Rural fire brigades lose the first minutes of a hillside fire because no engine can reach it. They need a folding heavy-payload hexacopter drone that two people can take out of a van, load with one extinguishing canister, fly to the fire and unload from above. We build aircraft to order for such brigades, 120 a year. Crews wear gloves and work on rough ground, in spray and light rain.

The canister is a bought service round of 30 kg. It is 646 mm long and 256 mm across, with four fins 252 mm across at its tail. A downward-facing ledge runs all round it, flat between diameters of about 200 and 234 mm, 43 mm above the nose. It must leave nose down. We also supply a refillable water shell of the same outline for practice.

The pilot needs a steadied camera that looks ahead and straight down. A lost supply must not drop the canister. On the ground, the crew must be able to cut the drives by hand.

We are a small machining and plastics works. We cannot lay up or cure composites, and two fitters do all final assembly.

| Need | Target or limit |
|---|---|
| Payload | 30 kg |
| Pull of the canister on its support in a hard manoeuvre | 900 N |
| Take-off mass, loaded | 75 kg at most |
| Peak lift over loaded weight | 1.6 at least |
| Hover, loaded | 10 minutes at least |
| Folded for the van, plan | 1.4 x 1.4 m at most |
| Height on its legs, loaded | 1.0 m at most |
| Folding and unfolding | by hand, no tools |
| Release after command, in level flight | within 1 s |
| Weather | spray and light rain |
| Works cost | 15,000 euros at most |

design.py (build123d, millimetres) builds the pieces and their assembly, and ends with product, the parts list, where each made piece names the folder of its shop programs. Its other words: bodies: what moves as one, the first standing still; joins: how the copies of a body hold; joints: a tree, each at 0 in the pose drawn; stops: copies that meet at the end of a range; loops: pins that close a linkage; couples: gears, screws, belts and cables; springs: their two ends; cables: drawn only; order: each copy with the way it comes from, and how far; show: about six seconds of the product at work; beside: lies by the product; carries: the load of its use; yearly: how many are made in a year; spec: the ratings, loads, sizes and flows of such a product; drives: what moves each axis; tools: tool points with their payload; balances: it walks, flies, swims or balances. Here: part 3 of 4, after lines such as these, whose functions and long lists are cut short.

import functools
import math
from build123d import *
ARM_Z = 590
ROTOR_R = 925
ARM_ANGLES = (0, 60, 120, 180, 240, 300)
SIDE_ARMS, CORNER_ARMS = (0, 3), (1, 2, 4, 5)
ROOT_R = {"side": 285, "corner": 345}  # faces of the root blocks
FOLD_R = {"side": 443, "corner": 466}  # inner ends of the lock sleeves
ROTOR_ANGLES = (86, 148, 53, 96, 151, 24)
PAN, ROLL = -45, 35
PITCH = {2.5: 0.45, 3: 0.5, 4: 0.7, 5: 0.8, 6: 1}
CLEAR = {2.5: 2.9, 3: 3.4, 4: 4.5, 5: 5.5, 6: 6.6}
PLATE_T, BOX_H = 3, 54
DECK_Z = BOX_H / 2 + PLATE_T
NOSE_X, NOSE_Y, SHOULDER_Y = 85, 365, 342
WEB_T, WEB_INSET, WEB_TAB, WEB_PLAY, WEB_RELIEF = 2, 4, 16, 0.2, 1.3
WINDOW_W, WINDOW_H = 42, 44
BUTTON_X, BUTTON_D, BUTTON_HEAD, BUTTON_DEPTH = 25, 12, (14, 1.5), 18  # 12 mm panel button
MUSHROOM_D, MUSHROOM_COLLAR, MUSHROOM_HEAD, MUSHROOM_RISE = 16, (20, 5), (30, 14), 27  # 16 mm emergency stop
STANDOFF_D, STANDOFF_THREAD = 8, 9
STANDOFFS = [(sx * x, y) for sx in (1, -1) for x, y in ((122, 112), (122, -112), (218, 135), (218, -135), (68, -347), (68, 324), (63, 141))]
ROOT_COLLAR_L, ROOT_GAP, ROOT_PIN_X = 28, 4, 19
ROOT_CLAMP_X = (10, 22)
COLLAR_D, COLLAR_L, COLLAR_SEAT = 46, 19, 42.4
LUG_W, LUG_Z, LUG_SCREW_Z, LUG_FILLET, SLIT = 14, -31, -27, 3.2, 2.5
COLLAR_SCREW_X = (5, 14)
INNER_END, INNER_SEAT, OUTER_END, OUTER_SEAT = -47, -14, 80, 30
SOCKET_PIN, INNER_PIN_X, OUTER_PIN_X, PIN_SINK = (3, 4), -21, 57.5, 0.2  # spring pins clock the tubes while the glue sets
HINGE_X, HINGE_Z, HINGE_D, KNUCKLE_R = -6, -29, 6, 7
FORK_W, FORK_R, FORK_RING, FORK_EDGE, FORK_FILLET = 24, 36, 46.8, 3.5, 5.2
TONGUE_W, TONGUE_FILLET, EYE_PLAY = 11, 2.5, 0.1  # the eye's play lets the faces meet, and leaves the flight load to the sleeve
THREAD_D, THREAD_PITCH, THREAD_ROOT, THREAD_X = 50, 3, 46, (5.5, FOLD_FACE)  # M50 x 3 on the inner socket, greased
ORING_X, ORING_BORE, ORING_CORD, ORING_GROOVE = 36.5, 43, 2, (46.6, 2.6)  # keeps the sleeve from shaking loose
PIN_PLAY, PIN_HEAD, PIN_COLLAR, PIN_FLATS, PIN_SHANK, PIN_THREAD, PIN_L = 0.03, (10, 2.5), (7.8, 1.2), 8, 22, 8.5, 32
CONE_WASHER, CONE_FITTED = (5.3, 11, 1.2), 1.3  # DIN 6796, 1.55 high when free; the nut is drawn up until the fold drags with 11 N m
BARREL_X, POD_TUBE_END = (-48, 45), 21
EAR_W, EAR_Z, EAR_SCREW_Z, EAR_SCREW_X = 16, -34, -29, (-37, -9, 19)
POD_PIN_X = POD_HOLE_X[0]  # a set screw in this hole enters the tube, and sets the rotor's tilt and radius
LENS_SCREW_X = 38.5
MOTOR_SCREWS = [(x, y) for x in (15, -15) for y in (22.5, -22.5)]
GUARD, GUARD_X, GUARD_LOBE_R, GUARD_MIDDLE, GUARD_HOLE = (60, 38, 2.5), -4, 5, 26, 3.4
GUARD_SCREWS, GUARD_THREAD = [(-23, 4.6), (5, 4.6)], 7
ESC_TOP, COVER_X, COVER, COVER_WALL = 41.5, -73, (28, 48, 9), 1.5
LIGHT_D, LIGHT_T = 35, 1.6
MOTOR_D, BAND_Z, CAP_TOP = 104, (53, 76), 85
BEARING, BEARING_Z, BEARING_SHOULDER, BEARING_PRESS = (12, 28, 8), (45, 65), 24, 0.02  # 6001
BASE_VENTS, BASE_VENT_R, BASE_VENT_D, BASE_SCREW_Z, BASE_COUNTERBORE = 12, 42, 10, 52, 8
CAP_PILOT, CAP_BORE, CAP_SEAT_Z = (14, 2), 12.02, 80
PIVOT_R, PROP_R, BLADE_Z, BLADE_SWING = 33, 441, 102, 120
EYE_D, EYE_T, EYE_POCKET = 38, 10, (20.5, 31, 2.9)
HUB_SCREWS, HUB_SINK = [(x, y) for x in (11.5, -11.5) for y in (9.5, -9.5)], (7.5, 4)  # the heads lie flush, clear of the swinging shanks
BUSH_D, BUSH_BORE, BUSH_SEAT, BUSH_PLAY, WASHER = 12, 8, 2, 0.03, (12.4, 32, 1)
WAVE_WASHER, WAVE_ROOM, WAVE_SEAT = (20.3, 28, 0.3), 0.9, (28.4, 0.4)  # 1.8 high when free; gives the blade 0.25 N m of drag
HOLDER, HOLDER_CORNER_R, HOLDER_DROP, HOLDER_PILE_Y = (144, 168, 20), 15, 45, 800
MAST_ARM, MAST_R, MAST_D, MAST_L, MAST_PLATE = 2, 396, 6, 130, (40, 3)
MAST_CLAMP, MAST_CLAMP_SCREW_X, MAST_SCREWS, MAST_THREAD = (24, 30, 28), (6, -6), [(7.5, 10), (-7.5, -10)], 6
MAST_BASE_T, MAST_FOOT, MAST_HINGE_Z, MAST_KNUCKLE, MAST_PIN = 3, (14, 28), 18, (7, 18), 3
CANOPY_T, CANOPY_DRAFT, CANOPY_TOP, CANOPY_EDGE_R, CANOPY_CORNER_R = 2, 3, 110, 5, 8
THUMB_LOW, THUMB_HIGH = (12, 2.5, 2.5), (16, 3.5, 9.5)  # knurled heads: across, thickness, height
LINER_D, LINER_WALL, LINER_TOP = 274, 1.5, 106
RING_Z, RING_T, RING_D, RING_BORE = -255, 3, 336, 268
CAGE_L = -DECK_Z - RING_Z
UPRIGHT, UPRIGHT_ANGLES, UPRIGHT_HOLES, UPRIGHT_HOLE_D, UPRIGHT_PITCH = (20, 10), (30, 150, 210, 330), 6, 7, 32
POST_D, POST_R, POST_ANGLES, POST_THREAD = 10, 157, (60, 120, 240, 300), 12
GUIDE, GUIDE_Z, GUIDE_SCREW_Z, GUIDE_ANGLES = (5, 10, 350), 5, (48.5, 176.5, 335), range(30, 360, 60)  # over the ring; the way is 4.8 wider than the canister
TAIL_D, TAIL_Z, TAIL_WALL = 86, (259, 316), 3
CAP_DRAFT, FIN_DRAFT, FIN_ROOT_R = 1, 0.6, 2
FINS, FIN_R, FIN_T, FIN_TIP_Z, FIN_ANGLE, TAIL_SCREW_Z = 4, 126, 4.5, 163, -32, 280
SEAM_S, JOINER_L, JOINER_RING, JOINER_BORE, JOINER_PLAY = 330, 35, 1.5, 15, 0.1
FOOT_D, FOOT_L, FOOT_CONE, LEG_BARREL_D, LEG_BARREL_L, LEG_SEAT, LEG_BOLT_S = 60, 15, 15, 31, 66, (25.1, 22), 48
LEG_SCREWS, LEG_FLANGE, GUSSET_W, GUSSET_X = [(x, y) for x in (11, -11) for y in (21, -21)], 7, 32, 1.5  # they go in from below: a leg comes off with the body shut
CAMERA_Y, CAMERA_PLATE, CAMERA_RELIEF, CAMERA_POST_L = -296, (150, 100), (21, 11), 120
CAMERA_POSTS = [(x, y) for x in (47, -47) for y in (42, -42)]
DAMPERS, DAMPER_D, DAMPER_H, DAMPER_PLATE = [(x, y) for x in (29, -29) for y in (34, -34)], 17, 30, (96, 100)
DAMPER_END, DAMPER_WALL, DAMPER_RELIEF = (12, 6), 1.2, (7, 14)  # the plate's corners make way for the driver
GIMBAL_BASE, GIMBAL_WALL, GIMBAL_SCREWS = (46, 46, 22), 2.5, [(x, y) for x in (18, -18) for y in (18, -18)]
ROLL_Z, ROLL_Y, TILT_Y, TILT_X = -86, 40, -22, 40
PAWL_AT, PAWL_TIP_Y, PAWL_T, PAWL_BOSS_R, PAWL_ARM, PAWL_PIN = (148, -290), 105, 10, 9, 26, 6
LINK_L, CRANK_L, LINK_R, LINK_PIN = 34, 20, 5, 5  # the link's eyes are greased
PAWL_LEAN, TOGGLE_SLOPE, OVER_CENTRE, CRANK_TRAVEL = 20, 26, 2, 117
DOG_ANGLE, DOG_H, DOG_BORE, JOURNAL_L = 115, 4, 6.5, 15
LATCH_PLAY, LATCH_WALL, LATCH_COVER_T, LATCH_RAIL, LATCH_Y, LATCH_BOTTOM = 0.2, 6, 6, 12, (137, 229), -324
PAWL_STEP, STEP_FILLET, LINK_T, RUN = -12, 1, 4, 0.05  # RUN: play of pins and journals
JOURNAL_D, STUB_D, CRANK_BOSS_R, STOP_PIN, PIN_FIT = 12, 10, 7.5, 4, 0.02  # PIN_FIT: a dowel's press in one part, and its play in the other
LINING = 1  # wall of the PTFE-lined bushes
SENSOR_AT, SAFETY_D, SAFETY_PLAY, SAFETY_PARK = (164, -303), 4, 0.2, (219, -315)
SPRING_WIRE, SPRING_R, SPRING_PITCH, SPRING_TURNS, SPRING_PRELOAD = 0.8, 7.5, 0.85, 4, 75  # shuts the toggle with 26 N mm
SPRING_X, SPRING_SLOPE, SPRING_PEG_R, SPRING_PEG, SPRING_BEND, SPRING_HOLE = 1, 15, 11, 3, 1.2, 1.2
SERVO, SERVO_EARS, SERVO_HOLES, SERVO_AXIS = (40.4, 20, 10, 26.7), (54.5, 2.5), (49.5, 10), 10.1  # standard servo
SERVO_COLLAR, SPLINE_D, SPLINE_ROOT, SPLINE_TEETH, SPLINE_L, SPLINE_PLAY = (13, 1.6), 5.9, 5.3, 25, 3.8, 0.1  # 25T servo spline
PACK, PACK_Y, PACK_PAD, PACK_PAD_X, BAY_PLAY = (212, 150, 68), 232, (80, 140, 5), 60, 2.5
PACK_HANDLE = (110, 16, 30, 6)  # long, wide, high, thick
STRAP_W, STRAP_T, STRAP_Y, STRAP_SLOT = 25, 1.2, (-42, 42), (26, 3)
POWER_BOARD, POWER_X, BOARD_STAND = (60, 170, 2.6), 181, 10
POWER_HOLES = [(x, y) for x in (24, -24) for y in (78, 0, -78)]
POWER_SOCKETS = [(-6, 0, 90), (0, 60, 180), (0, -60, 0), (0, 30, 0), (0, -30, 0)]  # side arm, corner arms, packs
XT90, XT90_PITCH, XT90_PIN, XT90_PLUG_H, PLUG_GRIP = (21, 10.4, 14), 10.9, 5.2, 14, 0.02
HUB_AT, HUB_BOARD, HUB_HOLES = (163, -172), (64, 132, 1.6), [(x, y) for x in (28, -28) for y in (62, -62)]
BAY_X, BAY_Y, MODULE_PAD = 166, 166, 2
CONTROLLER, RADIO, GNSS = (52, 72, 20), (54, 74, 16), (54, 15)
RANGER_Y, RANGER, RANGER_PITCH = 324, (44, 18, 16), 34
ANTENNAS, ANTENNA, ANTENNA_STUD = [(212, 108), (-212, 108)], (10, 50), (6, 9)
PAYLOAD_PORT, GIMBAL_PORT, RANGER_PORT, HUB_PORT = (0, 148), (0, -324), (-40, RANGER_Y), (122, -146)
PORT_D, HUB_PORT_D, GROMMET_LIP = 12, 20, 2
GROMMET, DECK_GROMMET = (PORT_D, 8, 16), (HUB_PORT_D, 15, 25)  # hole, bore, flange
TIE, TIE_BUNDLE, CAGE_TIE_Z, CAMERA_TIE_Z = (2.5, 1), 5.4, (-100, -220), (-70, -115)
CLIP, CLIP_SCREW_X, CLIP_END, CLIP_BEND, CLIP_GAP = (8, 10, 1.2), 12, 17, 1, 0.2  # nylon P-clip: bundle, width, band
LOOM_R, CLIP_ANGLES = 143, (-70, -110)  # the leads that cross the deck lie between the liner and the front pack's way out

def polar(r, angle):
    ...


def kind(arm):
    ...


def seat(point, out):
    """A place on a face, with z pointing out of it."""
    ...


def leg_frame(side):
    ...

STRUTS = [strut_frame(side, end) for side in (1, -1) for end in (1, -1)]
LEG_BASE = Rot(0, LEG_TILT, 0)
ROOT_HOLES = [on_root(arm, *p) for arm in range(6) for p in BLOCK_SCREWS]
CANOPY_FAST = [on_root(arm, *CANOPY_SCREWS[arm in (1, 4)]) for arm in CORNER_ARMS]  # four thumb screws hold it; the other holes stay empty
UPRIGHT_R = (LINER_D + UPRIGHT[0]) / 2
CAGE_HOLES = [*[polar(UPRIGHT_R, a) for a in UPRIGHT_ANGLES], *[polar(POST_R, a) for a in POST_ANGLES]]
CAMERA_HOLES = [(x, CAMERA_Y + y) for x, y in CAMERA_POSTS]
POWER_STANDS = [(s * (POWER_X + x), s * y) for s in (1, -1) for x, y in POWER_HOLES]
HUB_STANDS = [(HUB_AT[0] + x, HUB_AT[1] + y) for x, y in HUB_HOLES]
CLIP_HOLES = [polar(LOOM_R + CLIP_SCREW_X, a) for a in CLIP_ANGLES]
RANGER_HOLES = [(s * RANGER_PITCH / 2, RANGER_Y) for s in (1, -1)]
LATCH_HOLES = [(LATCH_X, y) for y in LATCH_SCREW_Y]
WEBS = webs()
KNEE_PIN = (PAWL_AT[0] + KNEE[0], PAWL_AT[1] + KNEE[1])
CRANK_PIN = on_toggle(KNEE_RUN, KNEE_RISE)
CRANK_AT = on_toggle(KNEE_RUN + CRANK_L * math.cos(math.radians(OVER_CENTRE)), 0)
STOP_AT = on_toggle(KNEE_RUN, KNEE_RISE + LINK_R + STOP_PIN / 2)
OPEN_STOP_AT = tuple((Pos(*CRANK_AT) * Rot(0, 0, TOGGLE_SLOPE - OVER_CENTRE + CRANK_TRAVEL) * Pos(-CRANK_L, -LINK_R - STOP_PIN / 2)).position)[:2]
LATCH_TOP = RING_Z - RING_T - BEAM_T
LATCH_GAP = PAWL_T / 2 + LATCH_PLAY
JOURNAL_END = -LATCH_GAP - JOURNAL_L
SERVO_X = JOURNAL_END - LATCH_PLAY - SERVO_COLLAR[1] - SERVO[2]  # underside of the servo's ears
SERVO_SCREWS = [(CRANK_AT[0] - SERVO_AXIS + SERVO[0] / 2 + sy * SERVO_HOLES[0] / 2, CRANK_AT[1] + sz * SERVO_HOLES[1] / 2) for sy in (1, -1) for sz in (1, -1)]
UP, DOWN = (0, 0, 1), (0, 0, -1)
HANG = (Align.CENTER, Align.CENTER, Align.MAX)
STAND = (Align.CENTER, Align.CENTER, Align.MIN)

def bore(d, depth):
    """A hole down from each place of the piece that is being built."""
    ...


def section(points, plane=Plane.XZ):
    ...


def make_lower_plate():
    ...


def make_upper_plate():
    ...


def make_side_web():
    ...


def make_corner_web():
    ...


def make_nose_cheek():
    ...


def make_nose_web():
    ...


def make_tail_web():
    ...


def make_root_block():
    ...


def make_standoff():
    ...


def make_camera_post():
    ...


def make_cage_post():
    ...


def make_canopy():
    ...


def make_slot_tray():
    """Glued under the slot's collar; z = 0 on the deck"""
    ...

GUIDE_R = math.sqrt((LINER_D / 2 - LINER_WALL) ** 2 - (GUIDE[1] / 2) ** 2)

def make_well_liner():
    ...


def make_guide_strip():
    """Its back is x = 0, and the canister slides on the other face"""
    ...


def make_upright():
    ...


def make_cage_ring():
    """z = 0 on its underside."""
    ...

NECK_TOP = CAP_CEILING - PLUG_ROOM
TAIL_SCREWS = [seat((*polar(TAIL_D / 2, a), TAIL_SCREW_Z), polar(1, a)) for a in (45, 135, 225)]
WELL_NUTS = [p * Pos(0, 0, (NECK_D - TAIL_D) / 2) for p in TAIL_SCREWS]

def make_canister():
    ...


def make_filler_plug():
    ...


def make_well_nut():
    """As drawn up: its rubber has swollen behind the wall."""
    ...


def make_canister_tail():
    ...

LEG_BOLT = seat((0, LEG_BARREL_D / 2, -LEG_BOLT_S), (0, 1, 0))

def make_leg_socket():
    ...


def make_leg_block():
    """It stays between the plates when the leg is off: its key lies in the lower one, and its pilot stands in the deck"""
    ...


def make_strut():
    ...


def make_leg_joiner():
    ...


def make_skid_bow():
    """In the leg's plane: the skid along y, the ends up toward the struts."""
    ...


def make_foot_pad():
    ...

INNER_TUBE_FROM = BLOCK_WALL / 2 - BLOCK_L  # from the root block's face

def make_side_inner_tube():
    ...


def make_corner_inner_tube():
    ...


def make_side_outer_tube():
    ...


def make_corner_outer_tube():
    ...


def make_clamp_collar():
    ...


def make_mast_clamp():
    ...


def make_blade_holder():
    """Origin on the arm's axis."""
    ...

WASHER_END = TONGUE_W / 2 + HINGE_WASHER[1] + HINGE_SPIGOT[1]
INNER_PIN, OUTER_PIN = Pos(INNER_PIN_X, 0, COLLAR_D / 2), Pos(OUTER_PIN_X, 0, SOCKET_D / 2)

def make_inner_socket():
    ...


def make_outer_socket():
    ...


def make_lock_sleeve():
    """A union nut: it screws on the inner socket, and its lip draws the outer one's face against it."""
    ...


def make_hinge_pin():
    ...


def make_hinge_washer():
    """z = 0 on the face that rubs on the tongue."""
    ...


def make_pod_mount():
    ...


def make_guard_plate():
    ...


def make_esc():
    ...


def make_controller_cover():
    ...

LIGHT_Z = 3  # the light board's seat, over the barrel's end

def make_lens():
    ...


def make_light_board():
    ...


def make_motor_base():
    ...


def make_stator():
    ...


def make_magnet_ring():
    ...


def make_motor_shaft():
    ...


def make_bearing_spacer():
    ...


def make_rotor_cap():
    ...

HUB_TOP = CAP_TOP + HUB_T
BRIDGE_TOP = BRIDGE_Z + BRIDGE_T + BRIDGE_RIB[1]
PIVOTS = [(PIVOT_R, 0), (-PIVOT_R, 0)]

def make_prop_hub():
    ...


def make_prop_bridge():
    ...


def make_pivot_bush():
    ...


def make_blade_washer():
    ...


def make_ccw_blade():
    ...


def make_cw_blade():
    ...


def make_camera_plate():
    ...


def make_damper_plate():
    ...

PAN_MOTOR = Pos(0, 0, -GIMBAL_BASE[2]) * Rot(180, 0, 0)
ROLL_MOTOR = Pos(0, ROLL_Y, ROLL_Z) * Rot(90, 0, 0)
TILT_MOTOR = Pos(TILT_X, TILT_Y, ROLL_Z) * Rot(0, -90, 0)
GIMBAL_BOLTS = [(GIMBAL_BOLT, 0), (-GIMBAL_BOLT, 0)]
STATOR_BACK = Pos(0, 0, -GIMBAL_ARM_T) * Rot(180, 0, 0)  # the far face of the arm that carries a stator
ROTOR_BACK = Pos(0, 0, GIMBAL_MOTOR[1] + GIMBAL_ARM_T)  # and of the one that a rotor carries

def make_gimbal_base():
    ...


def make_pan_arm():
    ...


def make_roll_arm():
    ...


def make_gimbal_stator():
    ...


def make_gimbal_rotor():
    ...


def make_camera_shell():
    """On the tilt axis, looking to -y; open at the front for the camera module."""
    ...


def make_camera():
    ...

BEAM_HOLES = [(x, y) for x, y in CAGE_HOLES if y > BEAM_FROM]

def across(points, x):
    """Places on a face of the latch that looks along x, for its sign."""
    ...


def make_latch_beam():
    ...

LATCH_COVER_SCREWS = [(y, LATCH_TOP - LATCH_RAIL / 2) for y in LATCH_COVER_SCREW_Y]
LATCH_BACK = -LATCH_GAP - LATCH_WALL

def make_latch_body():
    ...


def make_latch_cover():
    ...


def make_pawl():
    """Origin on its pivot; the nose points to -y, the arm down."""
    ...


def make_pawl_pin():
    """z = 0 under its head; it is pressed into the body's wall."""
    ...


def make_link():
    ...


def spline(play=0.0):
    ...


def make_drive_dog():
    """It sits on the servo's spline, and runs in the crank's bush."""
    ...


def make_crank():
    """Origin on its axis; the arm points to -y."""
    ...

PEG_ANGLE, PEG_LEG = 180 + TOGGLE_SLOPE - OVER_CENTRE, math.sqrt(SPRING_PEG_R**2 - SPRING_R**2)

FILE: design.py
COIL_FROM, COIL_TO = 90 + SPRING_SLOPE, PEG_ANGLE - math.degrees(math.acos(SPRING_R / SPRING_PEG_R))
COIL_ANGLE = 360 * SPRING_TURNS + COIL_TO - COIL_FROM
COIL_TOP = SPRING_X + SPRING_PITCH * COIL_ANGLE / 360
RAIL_LEG = (LATCH_TOP - LATCH_RAIL - CRANK_AT[1] - polar(SPRING_R + SPRING_WIRE / 2, COIL_FROM)[1]) / math.sin(math.radians(SPRING_SLOPE))
RAIL_TIP = (Rot(0, 0, COIL_FROM) * Pos(SPRING_R, -RAIL_LEG, COIL_TOP)).position
PEG_TIP = Vector(*polar(SPRING_PEG_R, PEG_ANGLE), SPRING_X - SPRING_BEND - SPRING_PEG)


def make_crank_spring():
    """Its coils are drawn as a ring"""
    with BuildPart() as spring:
        with BuildSketch(Plane.XY.offset((SPRING_X + COIL_TOP) / 2)):
            Circle(SPRING_R + SPRING_PITCH / 2)
            Circle(SPRING_R - SPRING_PITCH / 2, mode=Mode.SUBTRACT)
        extrude(amount=(COIL_TOP - SPRING_X + SPRING_PITCH) / 2, both=True)
        with BuildLine() as rail_leg:
            Line((*polar(SPRING_R, COIL_FROM), COIL_TOP), RAIL_TIP)
        with BuildLine() as peg_leg:
            FilletPolyline((*polar(SPRING_R, COIL_TO), SPRING_X), (PEG_TIP.X, PEG_TIP.Y, SPRING_X), PEG_TIP, radius=SPRING_BEND)
        for path in (rail_leg.wire(), peg_leg.wire()):
            with BuildSketch(Plane(path @ 0, z_dir=path % 0)):
                Circle(SPRING_WIRE / 2)
            sweep(path=path)
    return spring.part


def make_servo_case():
    (long, wide, up, down), middle = SERVO, SERVO_AXIS - SERVO[0] / 2
    with BuildPart() as case:
        with Locations((middle, 0, 0)):
            with Locations((0, 0, up)):
                Box(long, wide, up + down, align=HANG)
            Box(SERVO_EARS[0], wide, SERVO_EARS[1], align=STAND)
            with GridLocations(*SERVO_HOLES, 2, 2):
                Hole(2.2)
        with Locations((0, 0, up)):
            Cylinder(SERVO_COLLAR[0] / 2, SERVO_COLLAR[1], align=STAND)
        with Locations((0, 0, up + SERVO_COLLAR[1])):
            bore(SPLINE_D + 0.1, 6)
    return case.part


def make_servo_output():
    with BuildPart() as output:
        with Locations((0, 0, SERVO[2] + SERVO_COLLAR[1])):
            Cylinder(SPLINE_D / 2, 6, align=HANG)
        extrude(section(spline(), Plane.XY.offset(SERVO[2] + SERVO_COLLAR[1])), SPLINE_L, dir=UP)
        with Locations((0, 0, SERVO[2] + SERVO_COLLAR[1] + SPLINE_L)):
            bore(3, SPLINE_L + 1)
    return output.part


# ---------------------------------------------------------------- electrics (all

def make_board(size, holes):
    with BuildPart() as board:
        with BuildSketch():
            Rectangle(*size[:2])
            with Locations(*holes):
                Circle(1.6, mode=Mode.SUBTRACT)
        extrude(amount=size[2])
    return board.part


def make_power_board():
    with BuildPart() as board:
        add(make_board(POWER_BOARD, POWER_HOLES))
        with Locations(*[Pos(x, y, POWER_BOARD[2]) * Rot(0, 0, a) * Pos(s * XT90_PITCH / 2, 0) for x, y, a in POWER_SOCKETS for s in (1, -1)]):
            bore(XT90_PIN + 0.3, POWER_BOARD[2])
    return board.part


def make_hub_board():
    return make_board(HUB_BOARD, HUB_HOLES)


def xt90_outline(z, inset):
    with BuildSketch(Plane.XY.offset(z)) as sketch:
        Rectangle(XT90[0] - 2 * inset, XT90[1] - 2 * inset)
        chamfer(sketch.vertices().group_by(Axis.X)[0], 3 - inset / 2)  # its key
    return sketch.sketch


def make_power_socket():
    with BuildPart() as socket:
        extrude(xt90_outline(0, 0), XT90[2])
        extrude(xt90_outline(XT90[2], 1), -9, mode=Mode.SUBTRACT)
        with GridLocations(XT90_PITCH, 1, 2, 1):
            Cylinder(XT90_PIN / 2, POWER_BOARD[2] + 2, align=HANG)
    return socket.part


def make_power_plug():
    with BuildPart() as plug:
        extrude(xt90_outline(XT90[2], 0), XT90_PLUG_H)
        extrude(xt90_outline(XT90[2], 1 - PLUG_GRIP), -8.5)
    return plug.part


def make_case(size, radius):
    with BuildPart() as case:
        with BuildSketch():
            RectangleRounded(*size[:2], radius)
        extrude(amount=size[2])
        chamfer(case.edges().group_by(Axis.Z)[-1], 1)
    return case.part


def make_battery():
    long, wide, high, thick = PACK_HANDLE
    with BuildPart() as pack:
        with BuildSketch(Plane.XZ):
            with Locations((0, PACK[2])):
                RectangleRounded(long, 2 * high, 2 * thick)
                RectangleRounded(long - 2 * thick, 2 * (high - thick), thick, mode=Mode.SUBTRACT)
        extrude(amount=wide / 2, both=True)
        add(make_case(PACK, 8))
    return pack.part


def make_flight_controller():
    with BuildPart() as case:
        add(make_case(CONTROLLER, 4))
        with Locations(*[(x, s * CONTROLLER[1] / 2, CONTROLLER[2] / 2) for x in (-15, 0, 15) for s in (1, -1)]):  # sockets
            Box(11, 6, 6, mode=Mode.SUBTRACT)
    return case.part


def make_radio():
    with BuildPart() as radio:
        add(make_case(RADIO, 4))
        with Locations((0, 0, RADIO[2])):  # its fan
            Box(40, 40, 8, align=STAND)
            with Locations((0, 0, 8)):
                bore(37, 6)
            Cylinder(8, 7.5, align=STAND)
            with PolarLocations(12, 7):
                Box(11, 1, 7, align=STAND)
    return radio.part


def make_gnss():
    with BuildPart() as puck:
        Cylinder(GNSS[0] / 2, GNSS[1], align=STAND)
        fillet(puck.edges().sort_by(Axis.Z)[-1], 6)
    return puck.part


def make_mast_foot():
    """Its slot stops the stalk upright, and flat toward -y."""
    (d, high), side = MAST_FOOT, MAST_KNUCKLE[0]
    with BuildPart() as foot:
        with BuildSketch():
            RectangleRounded(*MAST_CLAMP[:2], 3)
            with Locations(*MAST_SCREWS):
                Circle(CLEAR[3] / 2, mode=Mode.SUBTRACT)
        extrude(amount=MAST_BASE_T)
        Cylinder(d / 2, high, align=STAND)
        with Locations((0, side / 2, MAST_HINGE_Z - side / 2)):
            Box(side + 0.2, d, high, align=(Align.CENTER, Align.MAX, Align.MIN), mode=Mode.SUBTRACT)
        with Locations(seat((d / 2, 0, MAST_HINGE_Z), (1, 0, 0))):
            bore(MAST_PIN + RUN, d)
    return foot.part


def make_mast_stalk():
    """Origin on its hinge."""
    side, long = MAST_KNUCKLE
    with BuildPart() as stalk:
        with BuildSketch(Plane.YZ):
            Circle(side / 2)
            Rectangle(side, long, align=(Align.CENTER, Align.MIN))
        extrude(amount=side / 2, both=True)
        Cylinder(MAST_PIN / 2, MAST_FOOT[0] - 1, rotation=(0, 90, 0))
        Cylinder(MAST_D / 2, MAST_L, align=STAND)
        with Locations((0, 0, MAST_L)):
            Cylinder(MAST_PLATE[0] / 2, MAST_PLATE[1], align=HANG)
    return stalk.part


def make_rangefinder():
    with BuildPart() as ranger:
        Box(*RANGER, align=HANG)
        with GridLocations(RANGER_PITCH, 1, 2, 1):
            bore(3, 5)
        with Locations(*[seat((x, 0, -RANGER[2]), (0, 0, -1)) for x in (7, -7)]):
            bore(11, 2)
    return ranger.part


def make_status_lamp():
    with BuildPart() as lamp:
        Box(WINDOW_W + 12, WINDOW_H + 8, 8, align=HANG)
        bore(WINDOW_W - 14, 1)
    return lamp.part


def make_button():
    with BuildPart() as button:
        Cylinder(BUTTON_D / 2, BUTTON_DEPTH, align=HANG)
        Cylinder(BUTTON_HEAD[0] / 2, BUTTON_HEAD[1], align=STAND)
        Cylinder(BUTTON_D / 2 - 1.5, BUTTON_HEAD[1] + 0.3, align=STAND)
        with Locations(*[(x, 0, -BUTTON_DEPTH) for x in (2.5, -2.5)]):  # solder tabs
            Box(0.5, 2.8, 5, align=HANG)
    return button.part


def make_stop_button():
    with BuildPart() as button:
        Cylinder(MUSHROOM_D / 2, BUTTON_DEPTH, align=HANG)
        Cylinder(MUSHROOM_COLLAR[0] / 2, MUSHROOM_COLLAR[1], align=STAND)
        Cylinder(MUSHROOM_D / 2 - 1, MUSHROOM_RISE, align=STAND)
        with Locations((0, 0, MUSHROOM_RISE)):
            Cylinder(MUSHROOM_HEAD[0] / 2, MUSHROOM_HEAD[1], align=HANG)
        fillet(button.edges().sort_by(Axis.Z)[-1], 6)
        with Locations((0, 0, -BUTTON_DEPTH)):  # solder tabs of its two changeover contacts
            with GridLocations(5, 4, 2, 3):
                Box(0.5, 2.8, 5, align=HANG)
    return button.part


def make_antenna():
    """z = 0 on the lower plate's underside."""
    with BuildPart() as antenna:
        Cylinder(ANTENNA[0] / 2, ANTENNA[1], align=HANG)
        fillet(antenna.edges().sort_by(Axis.Z)[0], 0.4 * ANTENNA[0])
        Cylinder(ANTENNA_STUD[0] / 2, ANTENNA_STUD[1], align=STAND)
    return antenna.part


def make_grommet(hole, inside, flange):
    """z = 0 on top of the plate."""
    with BuildPart() as grommet:
        with Locations((0, 0, GROMMET_LIP / 2), (0, 0, -PLATE_T - GROMMET_LIP / 2)):
            Cylinder(flange / 2, GROMMET_LIP)
        fillet(grommet.edges().filter_by(GeomType.CIRCLE), 0.4 * GROMMET_LIP)
        Cylinder(hole / 2, PLATE_T, align=HANG)
        Hole(inside / 2)
    return grommet.part


def make_tie(post):
    """Round a post and the leads that lie on its +x side."""
    with BuildPart() as tie:
        with BuildSketch():
            with Locations((TIE_BUNDLE / 2, 0)):
                SlotOverall(post + TIE_BUNDLE + 2 * TIE[1], post + 2 * TIE[1])
                SlotOverall(post + TIE_BUNDLE, post, mode=Mode.SUBTRACT)
        extrude(amount=TIE[0] / 2, both=True)
        with Locations((post / 2 + TIE_BUNDLE + 0.2, 0)):  # its head
            Box(3.5, 4.5, 4.5, align=(Align.MIN, Align.CENTER, Align.CENTER))
    return tie.part


def make_loom_clip():
    """z = 0 on the deck; the bundle runs along y."""
    d, wide, thick = CLIP
    loop, bend, upper = (d + thick) / 2, CLIP_BEND + thick / 2, 1.5 * thick + CLIP_GAP
    fall = math.degrees(math.asin((d / 2 + thick - upper - bend) / (loop + bend)))
    foot = polar(loop + bend, fall)[0]
    with BuildPart() as clip:
        with BuildLine(Plane.XZ) as path:
            Line((CLIP_END, thick / 2), (0, thick / 2))
            CenterArc((0, d / 2 + thick), loop, -90, -270 - fall)
            CenterArc((foot, upper + bend), bend, 180 - fall, 90 + fall)
            Line((foot, upper), (CLIP_END, upper))
        with BuildSketch(Plane((CLIP_END, 0, thick / 2), x_dir=(0, 1, 0), z_dir=(-1, 0, 0))):
            Rectangle(wide, thick)
        sweep(path=path.line)
        with Locations((CLIP_SCREW_X, 0)):
            Hole(2.2)
        fillet(clip.edges().filter_by(Axis.Z).group_by(Axis.X)[-1], 0.4 * wide)
    return clip.part


def make_pad(size):
    with BuildPart() as pad:
        with BuildSketch():
            RectangleRounded(*size[:2], 3)
        extrude(amount=size[2])
    return pad.part


def make_battery_pad():
    return make_pad(PACK_PAD)


def make_module_pad():
    return make_pad((36, 36, MODULE_PAD))


def make_strap():
    """Round the pack and under the lower plate; z = 0 on that plate's underside."""
    high = PLATE_T + PACK_PAD[2] + PACK[2]
    with BuildPart() as strap:
        with BuildSketch(Plane.XZ):
            with Locations((0, high / 2)):
                RectangleRounded(PACK[0] + 2 * STRAP_T, high + 2 * STRAP_T, 1.5)
                Rectangle(PACK[0], high, mode=Mode.SUBTRACT)
        extrude(amount=STRAP_W / 2, both=True)
    return strap.part


# ---------------------------------------------------------------- standard parts

def make_screw(standard, d, length):
    with BuildPart() as screw:
        Cylinder(d / 2, length, align=HANG)
        if standard == "ISO4762":
            top = d
            Cylinder({2.5: 4.5, 3: 5.5, 4: 7, 5: 8.5}[d] / 2, top, align=STAND)
        elif standard == "ISO4026":
            top = 0
        else:
            top = 0.55 * d
            revolve(section([(0, 0), (0.95 * d, 0), (0.95 * d, 0.15 * top), (0.75 * d, 0.65 * top), (0.42 * d, top), (0, top)]), Axis.Z)
        with BuildSketch(Plane.XY.offset(top)):
            RegularPolygon((0.4 if standard == "ISO4762" else 0.28) * d, 6, major_radius=False)
        extrude(amount=-0.4 * d, mode=Mode.SUBTRACT)
    return screw.part


def make_tapping_screw():
    """ST 2.9 x 9.5 pan head."""
    with BuildPart() as screw:
        revolve(section([(0, -9.5), (0.3, -9.5), (1.45, -7.2), (1.45, 0), (2.75, 0), (2.75, 1.4), (1.8, 2.4), (0, 2.4)]), Axis.Z)
    return screw.part


def make_ring(inner, outer, high):
    with BuildPart() as ring:
        Cylinder(outer / 2, high, align=STAND)
        Hole(inner / 2)
    return ring.part


def make_hexagon(flats, high, hole):
    with BuildPart() as nut:
        with BuildSketch():
            RegularPolygon(flats / 2, 6, major_radius=False)
            Circle(hole / 2, mode=Mode.SUBTRACT)
        extrude(amount=high)
    return nut.part


def make_dowel(d, length):
    with BuildPart() as dowel:
        Cylinder(d / 2, length, align=STAND)
        chamfer(dowel.edges().filter_by(GeomType.CIRCLE), 0.3)
    return dowel.part

def make_thumb_screw(d, length, head):
    wide, thick, high = head
    with BuildPart() as screw:
        with BuildSketch(Plane.XY.offset(high)):
            Polygon(*[polar(wide / 2 - 0.3 * (k % 2), 7.5 * k) for k in range(48)], align=None)
        extrude(amount=-thick, dir=UP)
        Cylinder(d, high, align=STAND)
        Cylinder(d / 2, length, align=HANG)
    return screw.part


def make_cone_washer():
    """As drawn up; its rim lies on z = 0."""
    (inner, outer, thick), high = CONE_WASHER, CONE_FITTED
    with BuildPart() as washer:
        revolve(section([(outer / 2, 0), (outer / 2, thick), (inner / 2, high), (inner / 2, high - thick)]), Axis.Z)
    return washer.part


def make_wave_washer():
    """Three waves, at its working height."""
    inner, outer, thick = WAVE_WASHER
    wave = (WAVE_ROOM - thick) / 2
    rims = [Edge.make_spline([(*polar(d / 2, a), wave + wave * math.cos(math.radians(3 * a))) for a in range(0, 360, 10)], periodic=True) for d in (inner, outer)]
    with BuildPart() as washer:
        extrude(Face.make_surface_from_curves(*rims), thick, dir=UP)
    return washer.part


def make_spring_pin():
    d, length = SOCKET_PIN
    with BuildPart() as pin:
        Cylinder(d / 2, length, align=HANG)
        Hole(0.3 * d)
        Box(0.12 * d, d, length, align=(Align.CENTER, Align.MAX, Align.MAX), mode=Mode.SUBTRACT)
    return pin.part


def make_lined_bush(shaft, length):
    return make_ring(shaft, shaft + 2 * LINING, length)


def make_oring():
    with BuildPart() as ring:
        Torus((ORING_BORE + ORING_CORD) / 2, ORING_CORD / 2)
    return ring.part


def make_damper():
    """A hollow ball between two ends with M4 inserts."""
    r, end = DAMPER_END[0] / 2, DAMPER_END[1]
    with BuildPart() as damper:
        with BuildSketch(Plane.XZ):
            with BuildLine():
                for inset in (0, DAMPER_WALL):
                    ThreePointArc((r - inset, end), (DAMPER_D / 2 - inset, DAMPER_H / 2), (r - inset, DAMPER_H - end))
                for face, root in ((0, end), (DAMPER_H, DAMPER_H - end)):
                    Polyline((r, root), (r, face), (2, face), (2, root), (r - DAMPER_WALL, root))
            make_face()
        revolve(axis=Axis.Z)
    return damper.part


# ---------------------------------------------------------------- places

OVER = Rot(180, 0, 0)
BODY = Pos(0, 0, ARM_Z)
UNDER, FLOOR, DECK = (BODY * Pos(0, 0, z) for z in (-DECK_Z, -BOX_H / 2, DECK_Z))
RING = BODY * Pos(0, 0, RING_Z)
ARMS = [BODY * Rot(0, 0, a) for a in ARM_ANGLES]
ROOTS = [arm * Pos(ROOT_R[kind(k)], 0) for k, arm in enumerate(ARMS)]
FOLDS = [arm * Pos(FOLD_R[kind(k)], 0) for k, arm in enumerate(ARMS)]
COLLARS = [fold * Pos(x, 0) for x in (INNER_END, OUTER_END - COLLAR_L) for fold in FOLDS]
HINGES = [fold * Location(Plane((HINGE_X, 0, HINGE_Z), x_dir=UP, z_dir=(0, 1, 0))) for fold in FOLDS]
FEET = [strut * LEG_BASE * Pos(0, 0, PLATE_T) for strut in STRUTS]
GUIDE_SCREWS = [(a, z) for a in UPRIGHT_ANGLES for z in GUIDE_SCREW_Z if z < CAGE_L]  # through an upright
LINER_SCREWS = [(a, z) for a in GUIDE_ANGLES for z in GUIDE_SCREW_Z if (a, z) not in GUIDE_SCREWS]
PODS = [arm * Pos(ROTOR_R, 0) for arm in ARMS]
LENSES = [pod * Pos(BARREL_X[1], 0) * Rot(0, 90, 0) for pod in PODS]
ROTORS = [pod * Rot(0, 0, r - a) for pod, r, a in zip(PODS, ROTOR_ANGLES, ARM_ANGLES)]
BLADES = [rotor * Rot(0, 0, turn) * Pos(PIVOT_R, 0, BLADE_Z) for rotor in ROTORS for turn in (0, 180)]
PADS = [leg_frame(side) * Rot(0, 0, turn) for side in (1, -1) for turn in (0, 180)]
CAMERA_MOUNT = UNDER * Pos(0, CAMERA_Y, -CAMERA_POST_L - PLATE_T)
GIMBAL = CAMERA_MOUNT * Pos(0, 0, -DAMPER_H - PLATE_T)
PANNED = GIMBAL * Rot(0, 0, PAN)
ROLLED = PANNED * Pos(0, 0, ROLL_Z) * Rot(0, ROLL, 0) * Pos(0, 0, -ROLL_Z)
CAMERA = ROLLED * Pos(0, TILT_Y, ROLL_Z)
GIMBAL_STATORS = [GIMBAL * PAN_MOTOR, PANNED * ROLL_MOTOR, ROLLED * TILT_MOTOR]
GIMBAL_ROTORS = [PANNED * PAN_MOTOR, ROLLED * ROLL_MOTOR, ROLLED * TILT_MOTOR]
CANISTER = BODY * Rot(0, 0, FIN_ANGLE)
SERVO_PLACE = BODY * Location(Plane((SERVO_X, *CRANK_AT), x_dir=(0, -1, 0), z_dir=(1, 0, 0)))
LINK_PLACE = BODY * Location(Plane((0.5, *KNEE_PIN), x_dir=(0, CRANK_PIN[0] - KNEE_PIN[0], CRANK_PIN[1] - KNEE_PIN[1]), z_dir=(1, 0, 0)))
CRANK = BODY * Pos(0, *CRANK_AT) * Rot(TOGGLE_SLOPE - OVER_CENTRE, 0, 0)
CRANK_AXIS = BODY * Location(Plane((0, *CRANK_AT), x_dir=(0, 1, 0), z_dir=(1, 0, 0)))
POWER_BOARDS = [FLOOR * Rot(0, 0, turn) * Pos(POWER_X, 0, BOARD_STAND) for turn in (0, 180)]
SOCKETS = [board * Pos(x, y, POWER_BOARD[2]) * Rot(0, 0, a) for board in POWER_BOARDS for x, y, a in POWER_SOCKETS]
HUB = DECK * Pos(*HUB_AT, BOARD_STAND)
MODULES = [DECK * Pos(sx * BAY_X, sy * BAY_Y) for sx, sy in ((-1, -1), (1, 1), (-1, 1))]  # flight controller, radio, satellite receiver
PACKS = [FLOOR * Pos(0, s * PACK_Y, PACK_PAD[2]) for s in (1, -1)]
STANDS = [*[FLOOR * Pos(*p) for p in POWER_STANDS], *[DECK * Pos(*p) for p in HUB_STANDS]]
MAST = ARMS[MAST_ARM] * Pos(MAST_R, 0)
MAST_SEAT = MAST * Pos(0, 0, MAST_CLAMP[2])
STALK = MAST_SEAT * Pos(0, 0, MAST_HINGE_Z) * Rot(90, 0, 0)
MODULES.append(STALK * Pos(0, 0, MAST_L))  # the first receiver and its compass give place and heading; the one on the deck is the spare
GROMMETS = [*[FLOOR * Pos(*p) for p in (PAYLOAD_PORT, GIMBAL_PORT, RANGER_PORT)], CAMERA_MOUNT * Pos(0, 0, PLATE_T), GIMBAL * Pos(0, 0, PLATE_T)]
CAGE_TIE, CAMERA_TIE = BODY * Rot(0, 0, POST_ANGLES[1]) * Pos(POST_R, 0), BODY * Pos(*CAMERA_HOLES[1]) * Rot(0, 0, 90)
NOSE_IN, TAIL_OUT = WEB_INSET + WEB_T - NOSE_Y, SHOULDER_Y - WEB_INSET


def web_copies(which):
    return [BODY * Pos(x, y) * Rot(0, 0, angle) * Rot(90, 0, 0) * Pos(0, 0, -WEB_T / 2) for x, y, angle in WEBS[which][3]]


if __name__ == "__main__":
    block, standoff, cage_post, camera_post, upright, guide = make_root_block(), make_standoff(), make_cage_post(), make_camera_post(), make_upright(), make_guide_strip()
    side_web, corner_web, cheek, nose_web, tail_web = make_side_web(), make_corner_web(), make_nose_cheek(), make_nose_web(), make_tail_web()
    side_inner, corner_inner, side_outer, corner_outer = make_side_inner_tube(), make_corner_inner_tube(), make_side_outer_tube(), make_corner_outer_tube()
    inner_socket, outer_socket, sleeve, collar, hinge_pin, oring = make_inner_socket(), make_outer_socket(), make_lock_sleeve(), make_clamp_collar(), make_hinge_pin(), make_oring()
    hinge_washer, cone_washer, socket_pin, leg_block, antenna = make_hinge_washer(), make_cone_washer(), make_spring_pin(), make_leg_block(), make_antenna()
    mount, guard, esc, esc_cover, lens, light = make_pod_mount(), make_guard_plate(), make_esc(), make_controller_cover(), make_lens(), make_light_board()
    base, stator, magnets, shaft, spacer, cap = make_motor_base(), make_stator(), make_magnet_ring(), make_motor_shaft(), make_bearing_spacer(), make_rotor_cap()
    inner_ring, outer_ring = make_ring(BEARING[0], 17.1, BEARING[2]), make_ring(17.2, *BEARING[1:])
    hub, bridge, bush, washer, ccw, cw = make_prop_hub(), make_prop_bridge(), make_pivot_bush(), make_blade_washer(), make_ccw_blade(), make_cw_blade()
    wave_washer, grommet, well_nut, receiver, holder = make_wave_washer(), make_grommet(*GROMMET), make_well_nut(), make_gnss(), make_blade_holder()
    leg_socket, strut, joiner, bow, pad = make_leg_socket(), make_strut(), make_leg_joiner(), make_skid_bow(), make_foot_pad()
    gimbal_stator, gimbal_rotor, damper, link_pin, stop_pin = make_gimbal_stator(), make_gimbal_rotor(), make_damper(), make_dowel(LINK_PIN, PAWL_T), make_dowel(STOP_PIN, 10)
    power_board, socket, plug, stand = make_power_board(), make_power_socket(), make_power_plug(), make_hexagon(5.5, BOARD_STAND, 3)
    battery, battery_pad, module_pad, strap, lock_nut = make_battery(), make_battery_pad(), make_module_pad(), make_strap(), make_hexagon(8, 6.2, 5)
    antenna_nut, thumb_screw, ties = make_hexagon(8, 2, ANTENNA_STUD[0]), make_thumb_screw(3, 10, THUMB_LOW), [make_tie(d) for d in (POST_D, STANDOFF_D)]
    clip, clip_nut = make_loom_clip(), make_hexagon(7, 5, 4)
    dome = functools.cache(lambda d, length: make_screw("ISO7380", d, length))
    allen = functools.cache(lambda d, length: make_screw("ISO4762", d, length))
    root_pin, pod_pin, tapping = make_screw("ISO4026", 3, 5), make_screw("ISO4026", 4, 5), make_tapping_screw()
    assembly = Compound(children=[
        UNDER * make_lower_plate(),  # Lower plate-1
        DECK * Pos(0, 0, -PLATE_T) * make_upper_plate(),  # Upper plate-1
        *[p * side_web for p in web_copies("side")],  # Side web
        *[p * corner_web for p in web_copies("corner")],  # Corner web
        *[p * cheek for p in web_copies("cheek")],  # Nose cheek
        *[p * nose_web for p in web_copies("nose")],  # Nose web
        *[p * tail_web for p in web_copies("tail")],  # Tail web
        *[p * block for p in ROOTS],  # Root block
        *[face * Pos(*p) * turn * dome(4, 12) for face, turn in ((UNDER, OVER), (DECK, Pos())) for p in ROOT_HOLES],  # Root screw
        *[FLOOR * Pos(*p) * standoff for p in STANDOFFS],  # Standoff
        *[face * Pos(*p) * turn * dome(4, 10) for face, turn in ((UNDER, OVER), (DECK, Pos())) for p in STANDOFFS],  # Standoff screw
        DECK * make_canopy(),  # Canopy-1
        DECK * make_slot_tray(),  # Slot tray-1
        *[DECK * Pos(*p, CANOPY_T) * thumb_screw for p in CANOPY_FAST],  # Canopy screw
        RING * make_well_liner(),  # Well liner-1
        RING * Pos(0, 0, -RING_T) * make_cage_ring(),  # Cage ring-1
        *[RING * Rot(0, 0, a) * Pos(UPRIGHT_R, 0) * upright for a in UPRIGHT_ANGLES],  # Upright
        *[RING * Pos(*polar(POST_R, a)) * cage_post for a in POST_ANGLES],  # Cage post
        *[FLOOR * Pos(*p) * dome(5, 12) for p in CAGE_HOLES],  # Cage screw
        *[RING * Pos(*p, -RING_T) * OVER * dome(5, 12) for p in CAGE_HOLES if p not in BEAM_HOLES],  # Ring screw
        *[RING * Rot(0, 0, a) * Pos(GUIDE_R, 0) * guide for a in GUIDE_ANGLES],  # Guide strip
        *[RING * Rot(0, 0, a) * seat((LINER_D / 2 + UPRIGHT[0], 0, z), (1, 0, 0)) * dome(3, 25) for a, z in GUIDE_SCREWS],  # Guide screw
        *[RING * Rot(0, 0, a) * seat((LINER_D / 2, 0, z), (1, 0, 0)) * dome(3, 5) for a, z in LINER_SCREWS],  # Liner screw
        *[ROOTS[k] * Pos(INNER_TUBE_FROM, 0) * side_inner for k in SIDE_ARMS],  # Side inner tube
        *[ROOTS[k] * Pos(INNER_TUBE_FROM, 0) * corner_inner for k in CORNER_ARMS],  # Corner inner tube
        *[FOLDS[k] * Pos(OUTER_SEAT, 0) * side_outer for k in SIDE_ARMS],  # Side outer tube
        *[FOLDS[k] * Pos(OUTER_SEAT, 0) * corner_outer for k in CORNER_ARMS],  # Corner outer tube
        *[p * Pos(ROOT_PIN_X, 0, COLLAR_D / 2) * root_pin for p in ROOTS],  # Root pin
        *[p * seat((x, -LUG_W / 2, LUG_SCREW_Z), (0, -1, 0)) * allen(3, 14) for p in ROOTS for x in ROOT_CLAMP_X],  # Root clamp screw
        *[p * inner_socket for p in FOLDS],  # Inner socket
        *[p * outer_socket for p in FOLDS],  # Outer socket
        *[p * pin * Pos(0, 0, -PIN_SINK) * socket_pin for pin in (INNER_PIN, OUTER_PIN) for p in FOLDS],  # Socket pin
        *[p * sleeve for p in FOLDS],  # Lock sleeve
        *[p * Pos(ORING_X, 0) * Rot(0, 90, 0) * oring for p in FOLDS],  # Sleeve O-ring
        *[p * OVER * Pos(0, 0, WASHER_END) * hinge_pin for p in HINGES],  # Hinge pin
        *[p * turn * Pos(0, 0, TONGUE_W / 2) * hinge_washer for p in HINGES for turn in (Pos(), OVER)],  # Hinge washer
        *[p * Pos(0, 0, FORK_W / 2) * cone_washer for p in HINGES],  # Hinge spring washer
        *[p * Pos(0, 0, FORK_W / 2 + CONE_FITTED) * lock_nut for p in HINGES],  # Hinge nut
        *[p * collar for p in COLLARS],  # Clamp collar
        *[p * seat((x, -LUG_W / 2, LUG_SCREW_Z), (0, -1, 0)) * allen(3, 14) for p in COLLARS for x in COLLAR_SCREW_X],  # Collar screw
        *[p * mount for p in PODS],  # Pod mount
        *[p * seat((x, -EAR_W / 2, EAR_SCREW_Z), (0, -1, 0)) * allen(4, 16) for p in PODS for x in EAR_SCREW_X],  # Pod screw
        *[p * seat((POD_PIN_X, -COLLAR_D / 2, 0), (0, -1, 0)) * pod_pin for p in PODS],  # Pod pin
        *[p * Pos(0, 0, EAR_Z - GUARD[2]) * guard for p in PODS],  # Guard plate
        *[p * Pos(*s, EAR_Z - GUARD[2]) * OVER * dome(3, 8) for p in PODS for s in GUARD_SCREWS],  # Guard screw
        *[p * esc for p in PODS],  # Speed controller
        *[p * Pos(COVER_X, 0, ESC_TOP) * esc_cover for p in PODS],  # Controller cover
        *[p * lens for p in LENSES],  # Lens
        *[p * Pos(0, 0, LIGHT_Z - LIGHT_T) * light for p in LENSES],  # Light board
        *[p * seat((LENS_SCREW_X, s * COLLAR_D / 2, 0), (0, s, 0)) * dome(3, 5) for p in PODS for s in (1, -1)],  # Lens screw
        *[p * base for p in PODS],  # Motor base
        *[p * Pos(*s, BASE_SCREW_Z) * allen(4, 20) for p in PODS for s in MOTOR_SCREWS],  # Motor screw
        *[p * stator for p in PODS],  # Stator
        *[p * Pos(0, 0, z) * outer_ring for p in PODS for z in BEARING_Z],  # Bearing outer ring
        *[p * Pos(0, 0, z) * inner_ring for p in ROTORS for z in BEARING_Z],  # Bearing inner ring
        *[p * Pos(0, 0, BEARING_Z[0] + BEARING[2]) * spacer for p in ROTORS],  # Bearing spacer
        *[p * shaft for p in ROTORS],  # Motor shaft
        *[p * cap for p in ROTORS],  # Rotor cap
        *[p * magnets for p in ROTORS],  # Magnet ring
        *[p * Pos(0, 0, CAP_TOP + CAP_PILOT[1]) * allen(5, 16) for p in ROTORS],  # Shaft screw
        *[p * hub for p in ROTORS],  # Prop hub
        *[p * Pos(*s, HUB_TOP - HUB_SINK[1]) * allen(4, 16) for p in ROTORS for s in HUB_SCREWS],  # Hub screw
        *[p * Pos(*s, HUB_TOP - BUSH_SEAT) * bush for p in ROTORS for s in PIVOTS],  # Pivot bush
        *[p * Pos(0, 0, z) * washer for z in (-EYE_T / 2 - WASHER[2], EYE_T / 2) for p in BLADES],  # Blade washer
        *[p * Pos(0, 0, EYE_T / 2 + WASHER[2]) * wave_washer for p in BLADES],  # Wave washer
        *[BLADES[2 * k + j] * ccw for k in (0, 2, 4) for j in (0, 1)],  # CCW blade
        *[BLADES[2 * k + j] * cw for k in (1, 3, 5) for j in (0, 1)],  # CW blade
        *[p * bridge for p in ROTORS],  # Prop bridge
        *[p * Pos(*s, BRIDGE_TOP) * allen(5, 30) for p in ROTORS for s in PIVOTS],  # Pivot screw
        *[p * leg_socket for p in STRUTS],  # Leg socket
        *[p * leg_block for p in FEET],  # Leg block
        *[p * Pos(*s, -PLATE_T - LEG_FLANGE) * OVER * allen(5, 20) for p in FEET for s in LEG_SCREWS],  # Leg screw
        *[p * strut for p in STRUTS],  # Strut
        *[p * LEG_BOLT * allen(5, 40) for p in STRUTS],  # Leg bolt
        *[p * LEG_BOLT * Pos(0, 0, -LEG_BARREL_D) * OVER * lock_nut for p in STRUTS],  # Leg nut
        *[p * Pos(0, 0, -SEAM_S - JOINER_RING / 2) * joiner for p in STRUTS],  # Leg joiner
        *[leg_frame(side) * bow for side in (1, -1)],  # Skid bow
        *[p * pad for p in PADS],  # Foot pad
        *[CAMERA_MOUNT * Pos(*p, PLATE_T) * camera_post for p in CAMERA_POSTS],  # Camera post
        *[face * Pos(*p) * turn * dome(4, 10) for face, turn in ((FLOOR * Pos(0, CAMERA_Y), Pos()), (CAMERA_MOUNT, OVER)) for p in CAMERA_POSTS],  # Post screw
        CAMERA_MOUNT * make_camera_plate(),  # Camera plate-1
        *[GIMBAL * Pos(*p, PLATE_T) * damper for p in DAMPERS],  # Damper
        *[face * Pos(*p) * turn * dome(4, 8) for face, turn in ((CAMERA_MOUNT * Pos(0, 0, PLATE_T), Pos()), (GIMBAL, OVER)) for p in DAMPERS],  # Damper screw
        GIMBAL * make_damper_plate(),  # Damper plate-1
        GIMBAL * make_gimbal_base(),  # Gimbal base-1
        *[GIMBAL * Pos(*p, PLATE_T) * tapping for p in GIMBAL_SCREWS],  # Base screw
        GIMBAL * Pos(GIMBAL_BASE[0] / 2 - GIMBAL_WALL, 0, -9) * Rot(0, -90, 0) * make_case((14, 26, 6), 1),  # Gimbal controller-1
        *[p * gimbal_stator for p in GIMBAL_STATORS],  # Gimbal stator
        *[p * gimbal_rotor for p in GIMBAL_ROTORS],  # Gimbal rotor
        *[p * back * Pos(*s) * dome(2.5, 8) for places, back in ((GIMBAL_STATORS, STATOR_BACK), (GIMBAL_ROTORS, ROTOR_BACK)) for p in places for s in GIMBAL_BOLTS],  # Gimbal screw
        PANNED * make_pan_arm(),  # Pan arm-1
        ROLLED * make_roll_arm(),  # Roll arm-1
        CAMERA * make_camera_shell(),  # Camera shell-1
        CAMERA * make_camera(),  # Camera-1
        BODY * Pos(0, 0, LATCH_TOP) * make_latch_beam(),  # Latch beam-1
        *[BODY * Pos(*p, LATCH_TOP) * OVER * dome(5, 20) for p in BEAM_HOLES],  # Beam screw
        *[RING * Pos(*p) * dome(5, 20) for p in LATCH_HOLES],  # Latch screw
        BODY * make_latch_body(),  # Latch body-1
        BODY * make_latch_cover(),  # Latch cover-1
        *[BODY * p * dome(4, 12) for p in across(LATCH_COVER_SCREWS, LATCH_GAP + LATCH_COVER_T)],  # Cover screw
        BODY * Pos(0, *PAWL_AT) * make_pawl(),  # Pawl-1
        BODY * seat((-PAWL_T / 2, *PAWL_AT), (1, 0, 0)) * make_lined_bush(PAWL_PIN, PAWL_T),  # Pawl bush-1
        BODY * seat((LATCH_BACK, *PAWL_AT), (1, 0, 0)) * make_pawl_pin(),  # Pawl pin-1

        *[BODY * seat((LATCH_BACK, *p), (1, 0, 0)) * stop_pin for p in (STOP_AT, OPEN_STOP_AT)],  # Stop pin
        *[BODY * seat((-PAWL_T / 2, *p), (1, 0, 0)) * link_pin for p in (KNEE_PIN, CRANK_PIN)],  # Link pin
        LINK_PLACE * make_link(),  # Link-1
        CRANK * make_crank(),  # Crank-1
        CRANK * make_drive_dog(),  # Drive dog-1
        CRANK_AXIS * Pos(0, 0, JOURNAL_END) * make_lined_bush(JOURNAL_D, JOURNAL_L),  # Journal bush-1
        CRANK_AXIS * Pos(0, 0, LATCH_GAP) * make_lined_bush(STUB_D, LATCH_COVER_T),  # Stub bush-1
        CRANK_AXIS * make_crank_spring(),  # Crank spring-1
        BODY * across([SAFETY_PARK], LATCH_GAP + LATCH_COVER_T)[0] * make_thumb_screw(SAFETY_D, 20, THUMB_HIGH),  # Safety screw-1
        SERVO_PLACE * make_servo_case(),  # Servo case-1
        SERVO_PLACE * Rot(0, 0, 180 + TOGGLE_SLOPE - OVER_CENTRE) * make_servo_output(),  # Servo output-1
        *[BODY * p * allen(4, 10) for p in across(SERVO_SCREWS, SERVO_X)],  # Servo screw
        BODY * seat((-LATCH_GAP - 0.5, *SENSOR_AT), (-1, 0, 0)) * make_dowel(5, 25),  # Pawl switch-1
        BODY * seat((LATCH_BACK, *SENSOR_AT), (-1, 0, 0)) * make_hexagon(8, 2.7, 5),  # Switch nut-1
        CANISTER * make_canister(),  # Canister-1
        CANISTER * make_canister_tail(),  # Canister tail-1
        CANISTER * Pos(0, 0, NECK_TOP) * make_filler_plug(),  # Filler plug-1
        *[CANISTER * p * well_nut for p in WELL_NUTS],  # Well nut
        *[CANISTER * p * Pos(0, 0, (TAIL_Z[0] - TAIL_SCREW_Z + 4) * math.tan(math.radians(CAP_DRAFT))) * dome(5, 25) for p in TAIL_SCREWS],  # Tail screw
        *[p * stand for p in STANDS],  # Board standoff
        *[p * Pos(0, 0, -PLATE_T) * OVER * dome(3, 6) for p in STANDS],  # Stand screw
        *[p * Pos(0, 0, BOARD_STAND + (POWER_BOARD if k < len(POWER_STANDS) else HUB_BOARD)[2]) * dome(3, 8) for k, p in enumerate(STANDS)],  # Board screw
        *[p * power_board for p in POWER_BOARDS],  # Power board
        *[p * socket for p in SOCKETS],  # Power socket
        *[p * plug for p in SOCKETS],  # Power plug
        HUB * make_hub_board(),  # Hub board-1
        *[p * module_pad for p in MODULES],  # Module pad
        MODULES[0] * Pos(0, 0, MODULE_PAD) * make_flight_controller(),  # Flight controller-1
        MODULES[1] * Pos(0, 0, MODULE_PAD) * make_radio(),  # Radio-1
        *[p * Pos(0, 0, MODULE_PAD) * receiver for p in MODULES[2:]],  # Satellite receiver
        MAST * make_mast_clamp(),  # Mast clamp-1
        *[MAST * seat((x, -LUG_W / 2, LUG_SCREW_Z), (0, -1, 0)) * allen(3, 14) for x in MAST_CLAMP_SCREW_X],  # Mast clamp screw
        MAST_SEAT * make_mast_foot(),  # Mast foot-1
        *[MAST_SEAT * Pos(*p, MAST_BASE_T) * dome(3, 8) for p in MAST_SCREWS],  # Mast screw
        STALK * make_mast_stalk(),  # Mast stalk-1
        UNDER * Pos(0, RANGER_Y) * make_rangefinder(),  # Rangefinder-1
        *[FLOOR * Pos(*p) * dome(3, 6) for p in RANGER_HOLES],  # Rangefinder screw
        BODY * Pos(0, NOSE_IN) * Rot(90, 0, 0) * make_status_lamp(),  # Status lamp-1
        BODY * seat((BUTTON_X, TAIL_OUT, 0), (0, 1, 0)) * make_button(),  # Button-1
        BODY * seat((BUTTON_X, TAIL_OUT - WEB_T, 0), (0, -1, 0)) * make_hexagon(BUTTON_HEAD[0], 3, BUTTON_D),  # Button nut-1
        BODY * seat((-BUTTON_X, TAIL_OUT, 0), (0, 1, 0)) * make_stop_button(),  # Stop button-1
        BODY * seat((-BUTTON_X, TAIL_OUT - WEB_T, 0), (0, -1, 0)) * make_hexagon(19, 2.5, MUSHROOM_D),  # Stop nut-1
        *[UNDER * Pos(*p) * antenna for p in ANTENNAS],  # Antenna
        *[FLOOR * Pos(*p) * antenna_nut for p in ANTENNAS],  # Antenna nut
        *[p * grommet for p in GROMMETS],  # Grommet
        DECK * Pos(*HUB_PORT) * make_grommet(*DECK_GROMMET),  # Deck grommet-1
        *[DECK * Rot(0, 0, a) * Pos(LOOM_R, 0) * clip for a in CLIP_ANGLES],  # Loom clip
        *[DECK * Pos(*p, 2 * CLIP[2] + CLIP_GAP) * dome(4, 12) for p in CLIP_HOLES],  # Clip screw
        *[DECK * Pos(*p, -PLATE_T) * OVER * clip_nut for p in CLIP_HOLES],  # Clip nut
        *[CAGE_TIE * Pos(0, 0, z) * ties[0] for z in CAGE_TIE_Z],  # Cage tie
        *[CAMERA_TIE * Pos(0, 0, z) * ties[1] for z in CAMERA_TIE_Z],  # Camera tie
        *[p * Pos(s * PACK_PAD_X, 0, -PACK_PAD[2]) * battery_pad for p in PACKS for s in (1, -1)],  # Battery pad
        *[p * battery for p in PACKS],  # Battery
        *[UNDER * Pos(0, s * PACK_Y + y) * strap for s in (1, -1) for y in STRAP_Y],  # Battery strap
        *[Pos(0, HOLDER_PILE_Y, k * HOLDER[2]) * holder for k in range(6)],  # Blade holder
    ])


# ---------------------------------------------------------------- the product

def at(place, *point):
    return [round(v, 3) for v in (place * Pos(*point)).position]


def way(place, *direction):
    return [round(v, 5) for v in (place * Pos(*direction)).position - place.position]


def run(name, first, last):
    return [f"{name}-{n}" for n in range(first, last + 1)]


def of(name, k, each=1):
    """The copies that belong to the k-th arm, leg or blade."""
    return run(name, k * each + 1, (k + 1) * each)


def one(name, k):
    return f"{name}-{k + 1}"


def tube(k, part):
    return one(f"{kind(k).capitalize()} {part} tube", (SIDE_ARMS if k in SIDE_ARMS else CORNER_ARMS).index(k))


def blade(k, j):
    return one("CW blade" if k % 2 else "CCW blade", k // 2 * 2 + j)


def made(material, finish, *names, **more):
    return {name: {"folder": name.lower().replace(" ", "_"), "material": material, "finish": finish, **more} for name in names}


def standard(size, *names, finish="stainless steel"):
    return {name: {"bought": size, "finish": finish} for name in names}


def unit(name, material, finish, grams, **more):
    return {"bought": name, "material": material, "finish": finish, "grams": grams, **more}


def threads(d, *spans, male=False, pitch=None):
    return [{"male": male, "d": d, "pitch": pitch or PITCH[d], "from": list(a), "to": list(b)} for a, b in spans]


CARBON, BLACK, SILVER, RED = "#1d1d1f plastic", "#202022 anodised aluminium", "aluminium", "#e8142a paint"
AL, HARD_AL, LAMINATE, STAINLESS = "aluminium 6061-T6", "aluminium 7075-T6", "phenolic laminate", "stainless steel 303"
MOTOR_NAME = "frameless outrunner motor 9616, 110 KV, 51.8 V, 4 N m rated, 8 N m peak"
GIMBAL_MOTOR_NAME = "hollow-shaft gimbal motor 30 x 16 with encoder, 12 V, 0.06 N m rated, 0.12 N m peak"
SERVO_NAME = "waterproof brushless servo 40 x 20 with 25-tooth spline, 270 degrees, 12 V 1.8 A, 1.35 N m rated, 4 N m peak"
MAST_NAME = "folding receiver mast 150, torque hinge with detents upright and flat, 0.5 N m"
pieces = {
    **made(HARD_AL, BLACK, "Lower plate", "Upper plate", "Cage ring"),
    **made(AL, "#27282b anodised aluminium", "Side inner tube", "Corner inner tube", "Side outer tube", "Corner outer tube"),
    **made(LAMINATE, CARBON, "Side web", "Corner web", "Nose cheek", "Nose web", "Tail web", "Camera plate", "Damper plate", "Well liner"),
    **made(AL, BLACK, "Root block", "Clamp collar", "Cage post", "Camera post", "Leg socket", "Leg block", "Motor base", "Guide strip", "Mast clamp"),
    **made(HARD_AL, BLACK, "Latch beam", "Latch body", "Latch cover", "Outer socket"),
    **made(HARD_AL, BLACK, "Inner socket", threads=threads(THREAD_D, [(x, 0, 0) for x in THREAD_X], male=True, pitch=THREAD_PITCH)),
    **made(AL, BLACK, "Lock sleeve", threads=threads(THREAD_D, [(x, 0, 0) for x in THREAD_X], pitch=THREAD_PITCH)),
    **made(AL, "#b01820 anodised aluminium", "Standoff"),
    **made(AL, "#55565c anodised aluminium", "Upright"),
    **made(AL, SILVER, "Pod mount", "Guard plate", "Rotor cap", "Leg joiner", "Bearing spacer", "Strut", "Skid bow"),
    **made(HARD_AL, SILVER, "Prop hub", "Prop bridge"),
    **made(STAINLESS, "stainless steel", "Motor shaft", "Pivot bush"),
    **made("phosphor bronze", "bronze", "Link", "Hinge washer"),
    **made("stainless spring steel 301", "stainless steel", "Crank spring"),
    **made("stainless steel 420", "stainless steel", "Hinge pin", threads=threads(5, ((0, 0, PIN_THREAD - PIN_L), (0, 0, -PIN_L)), male=True)),
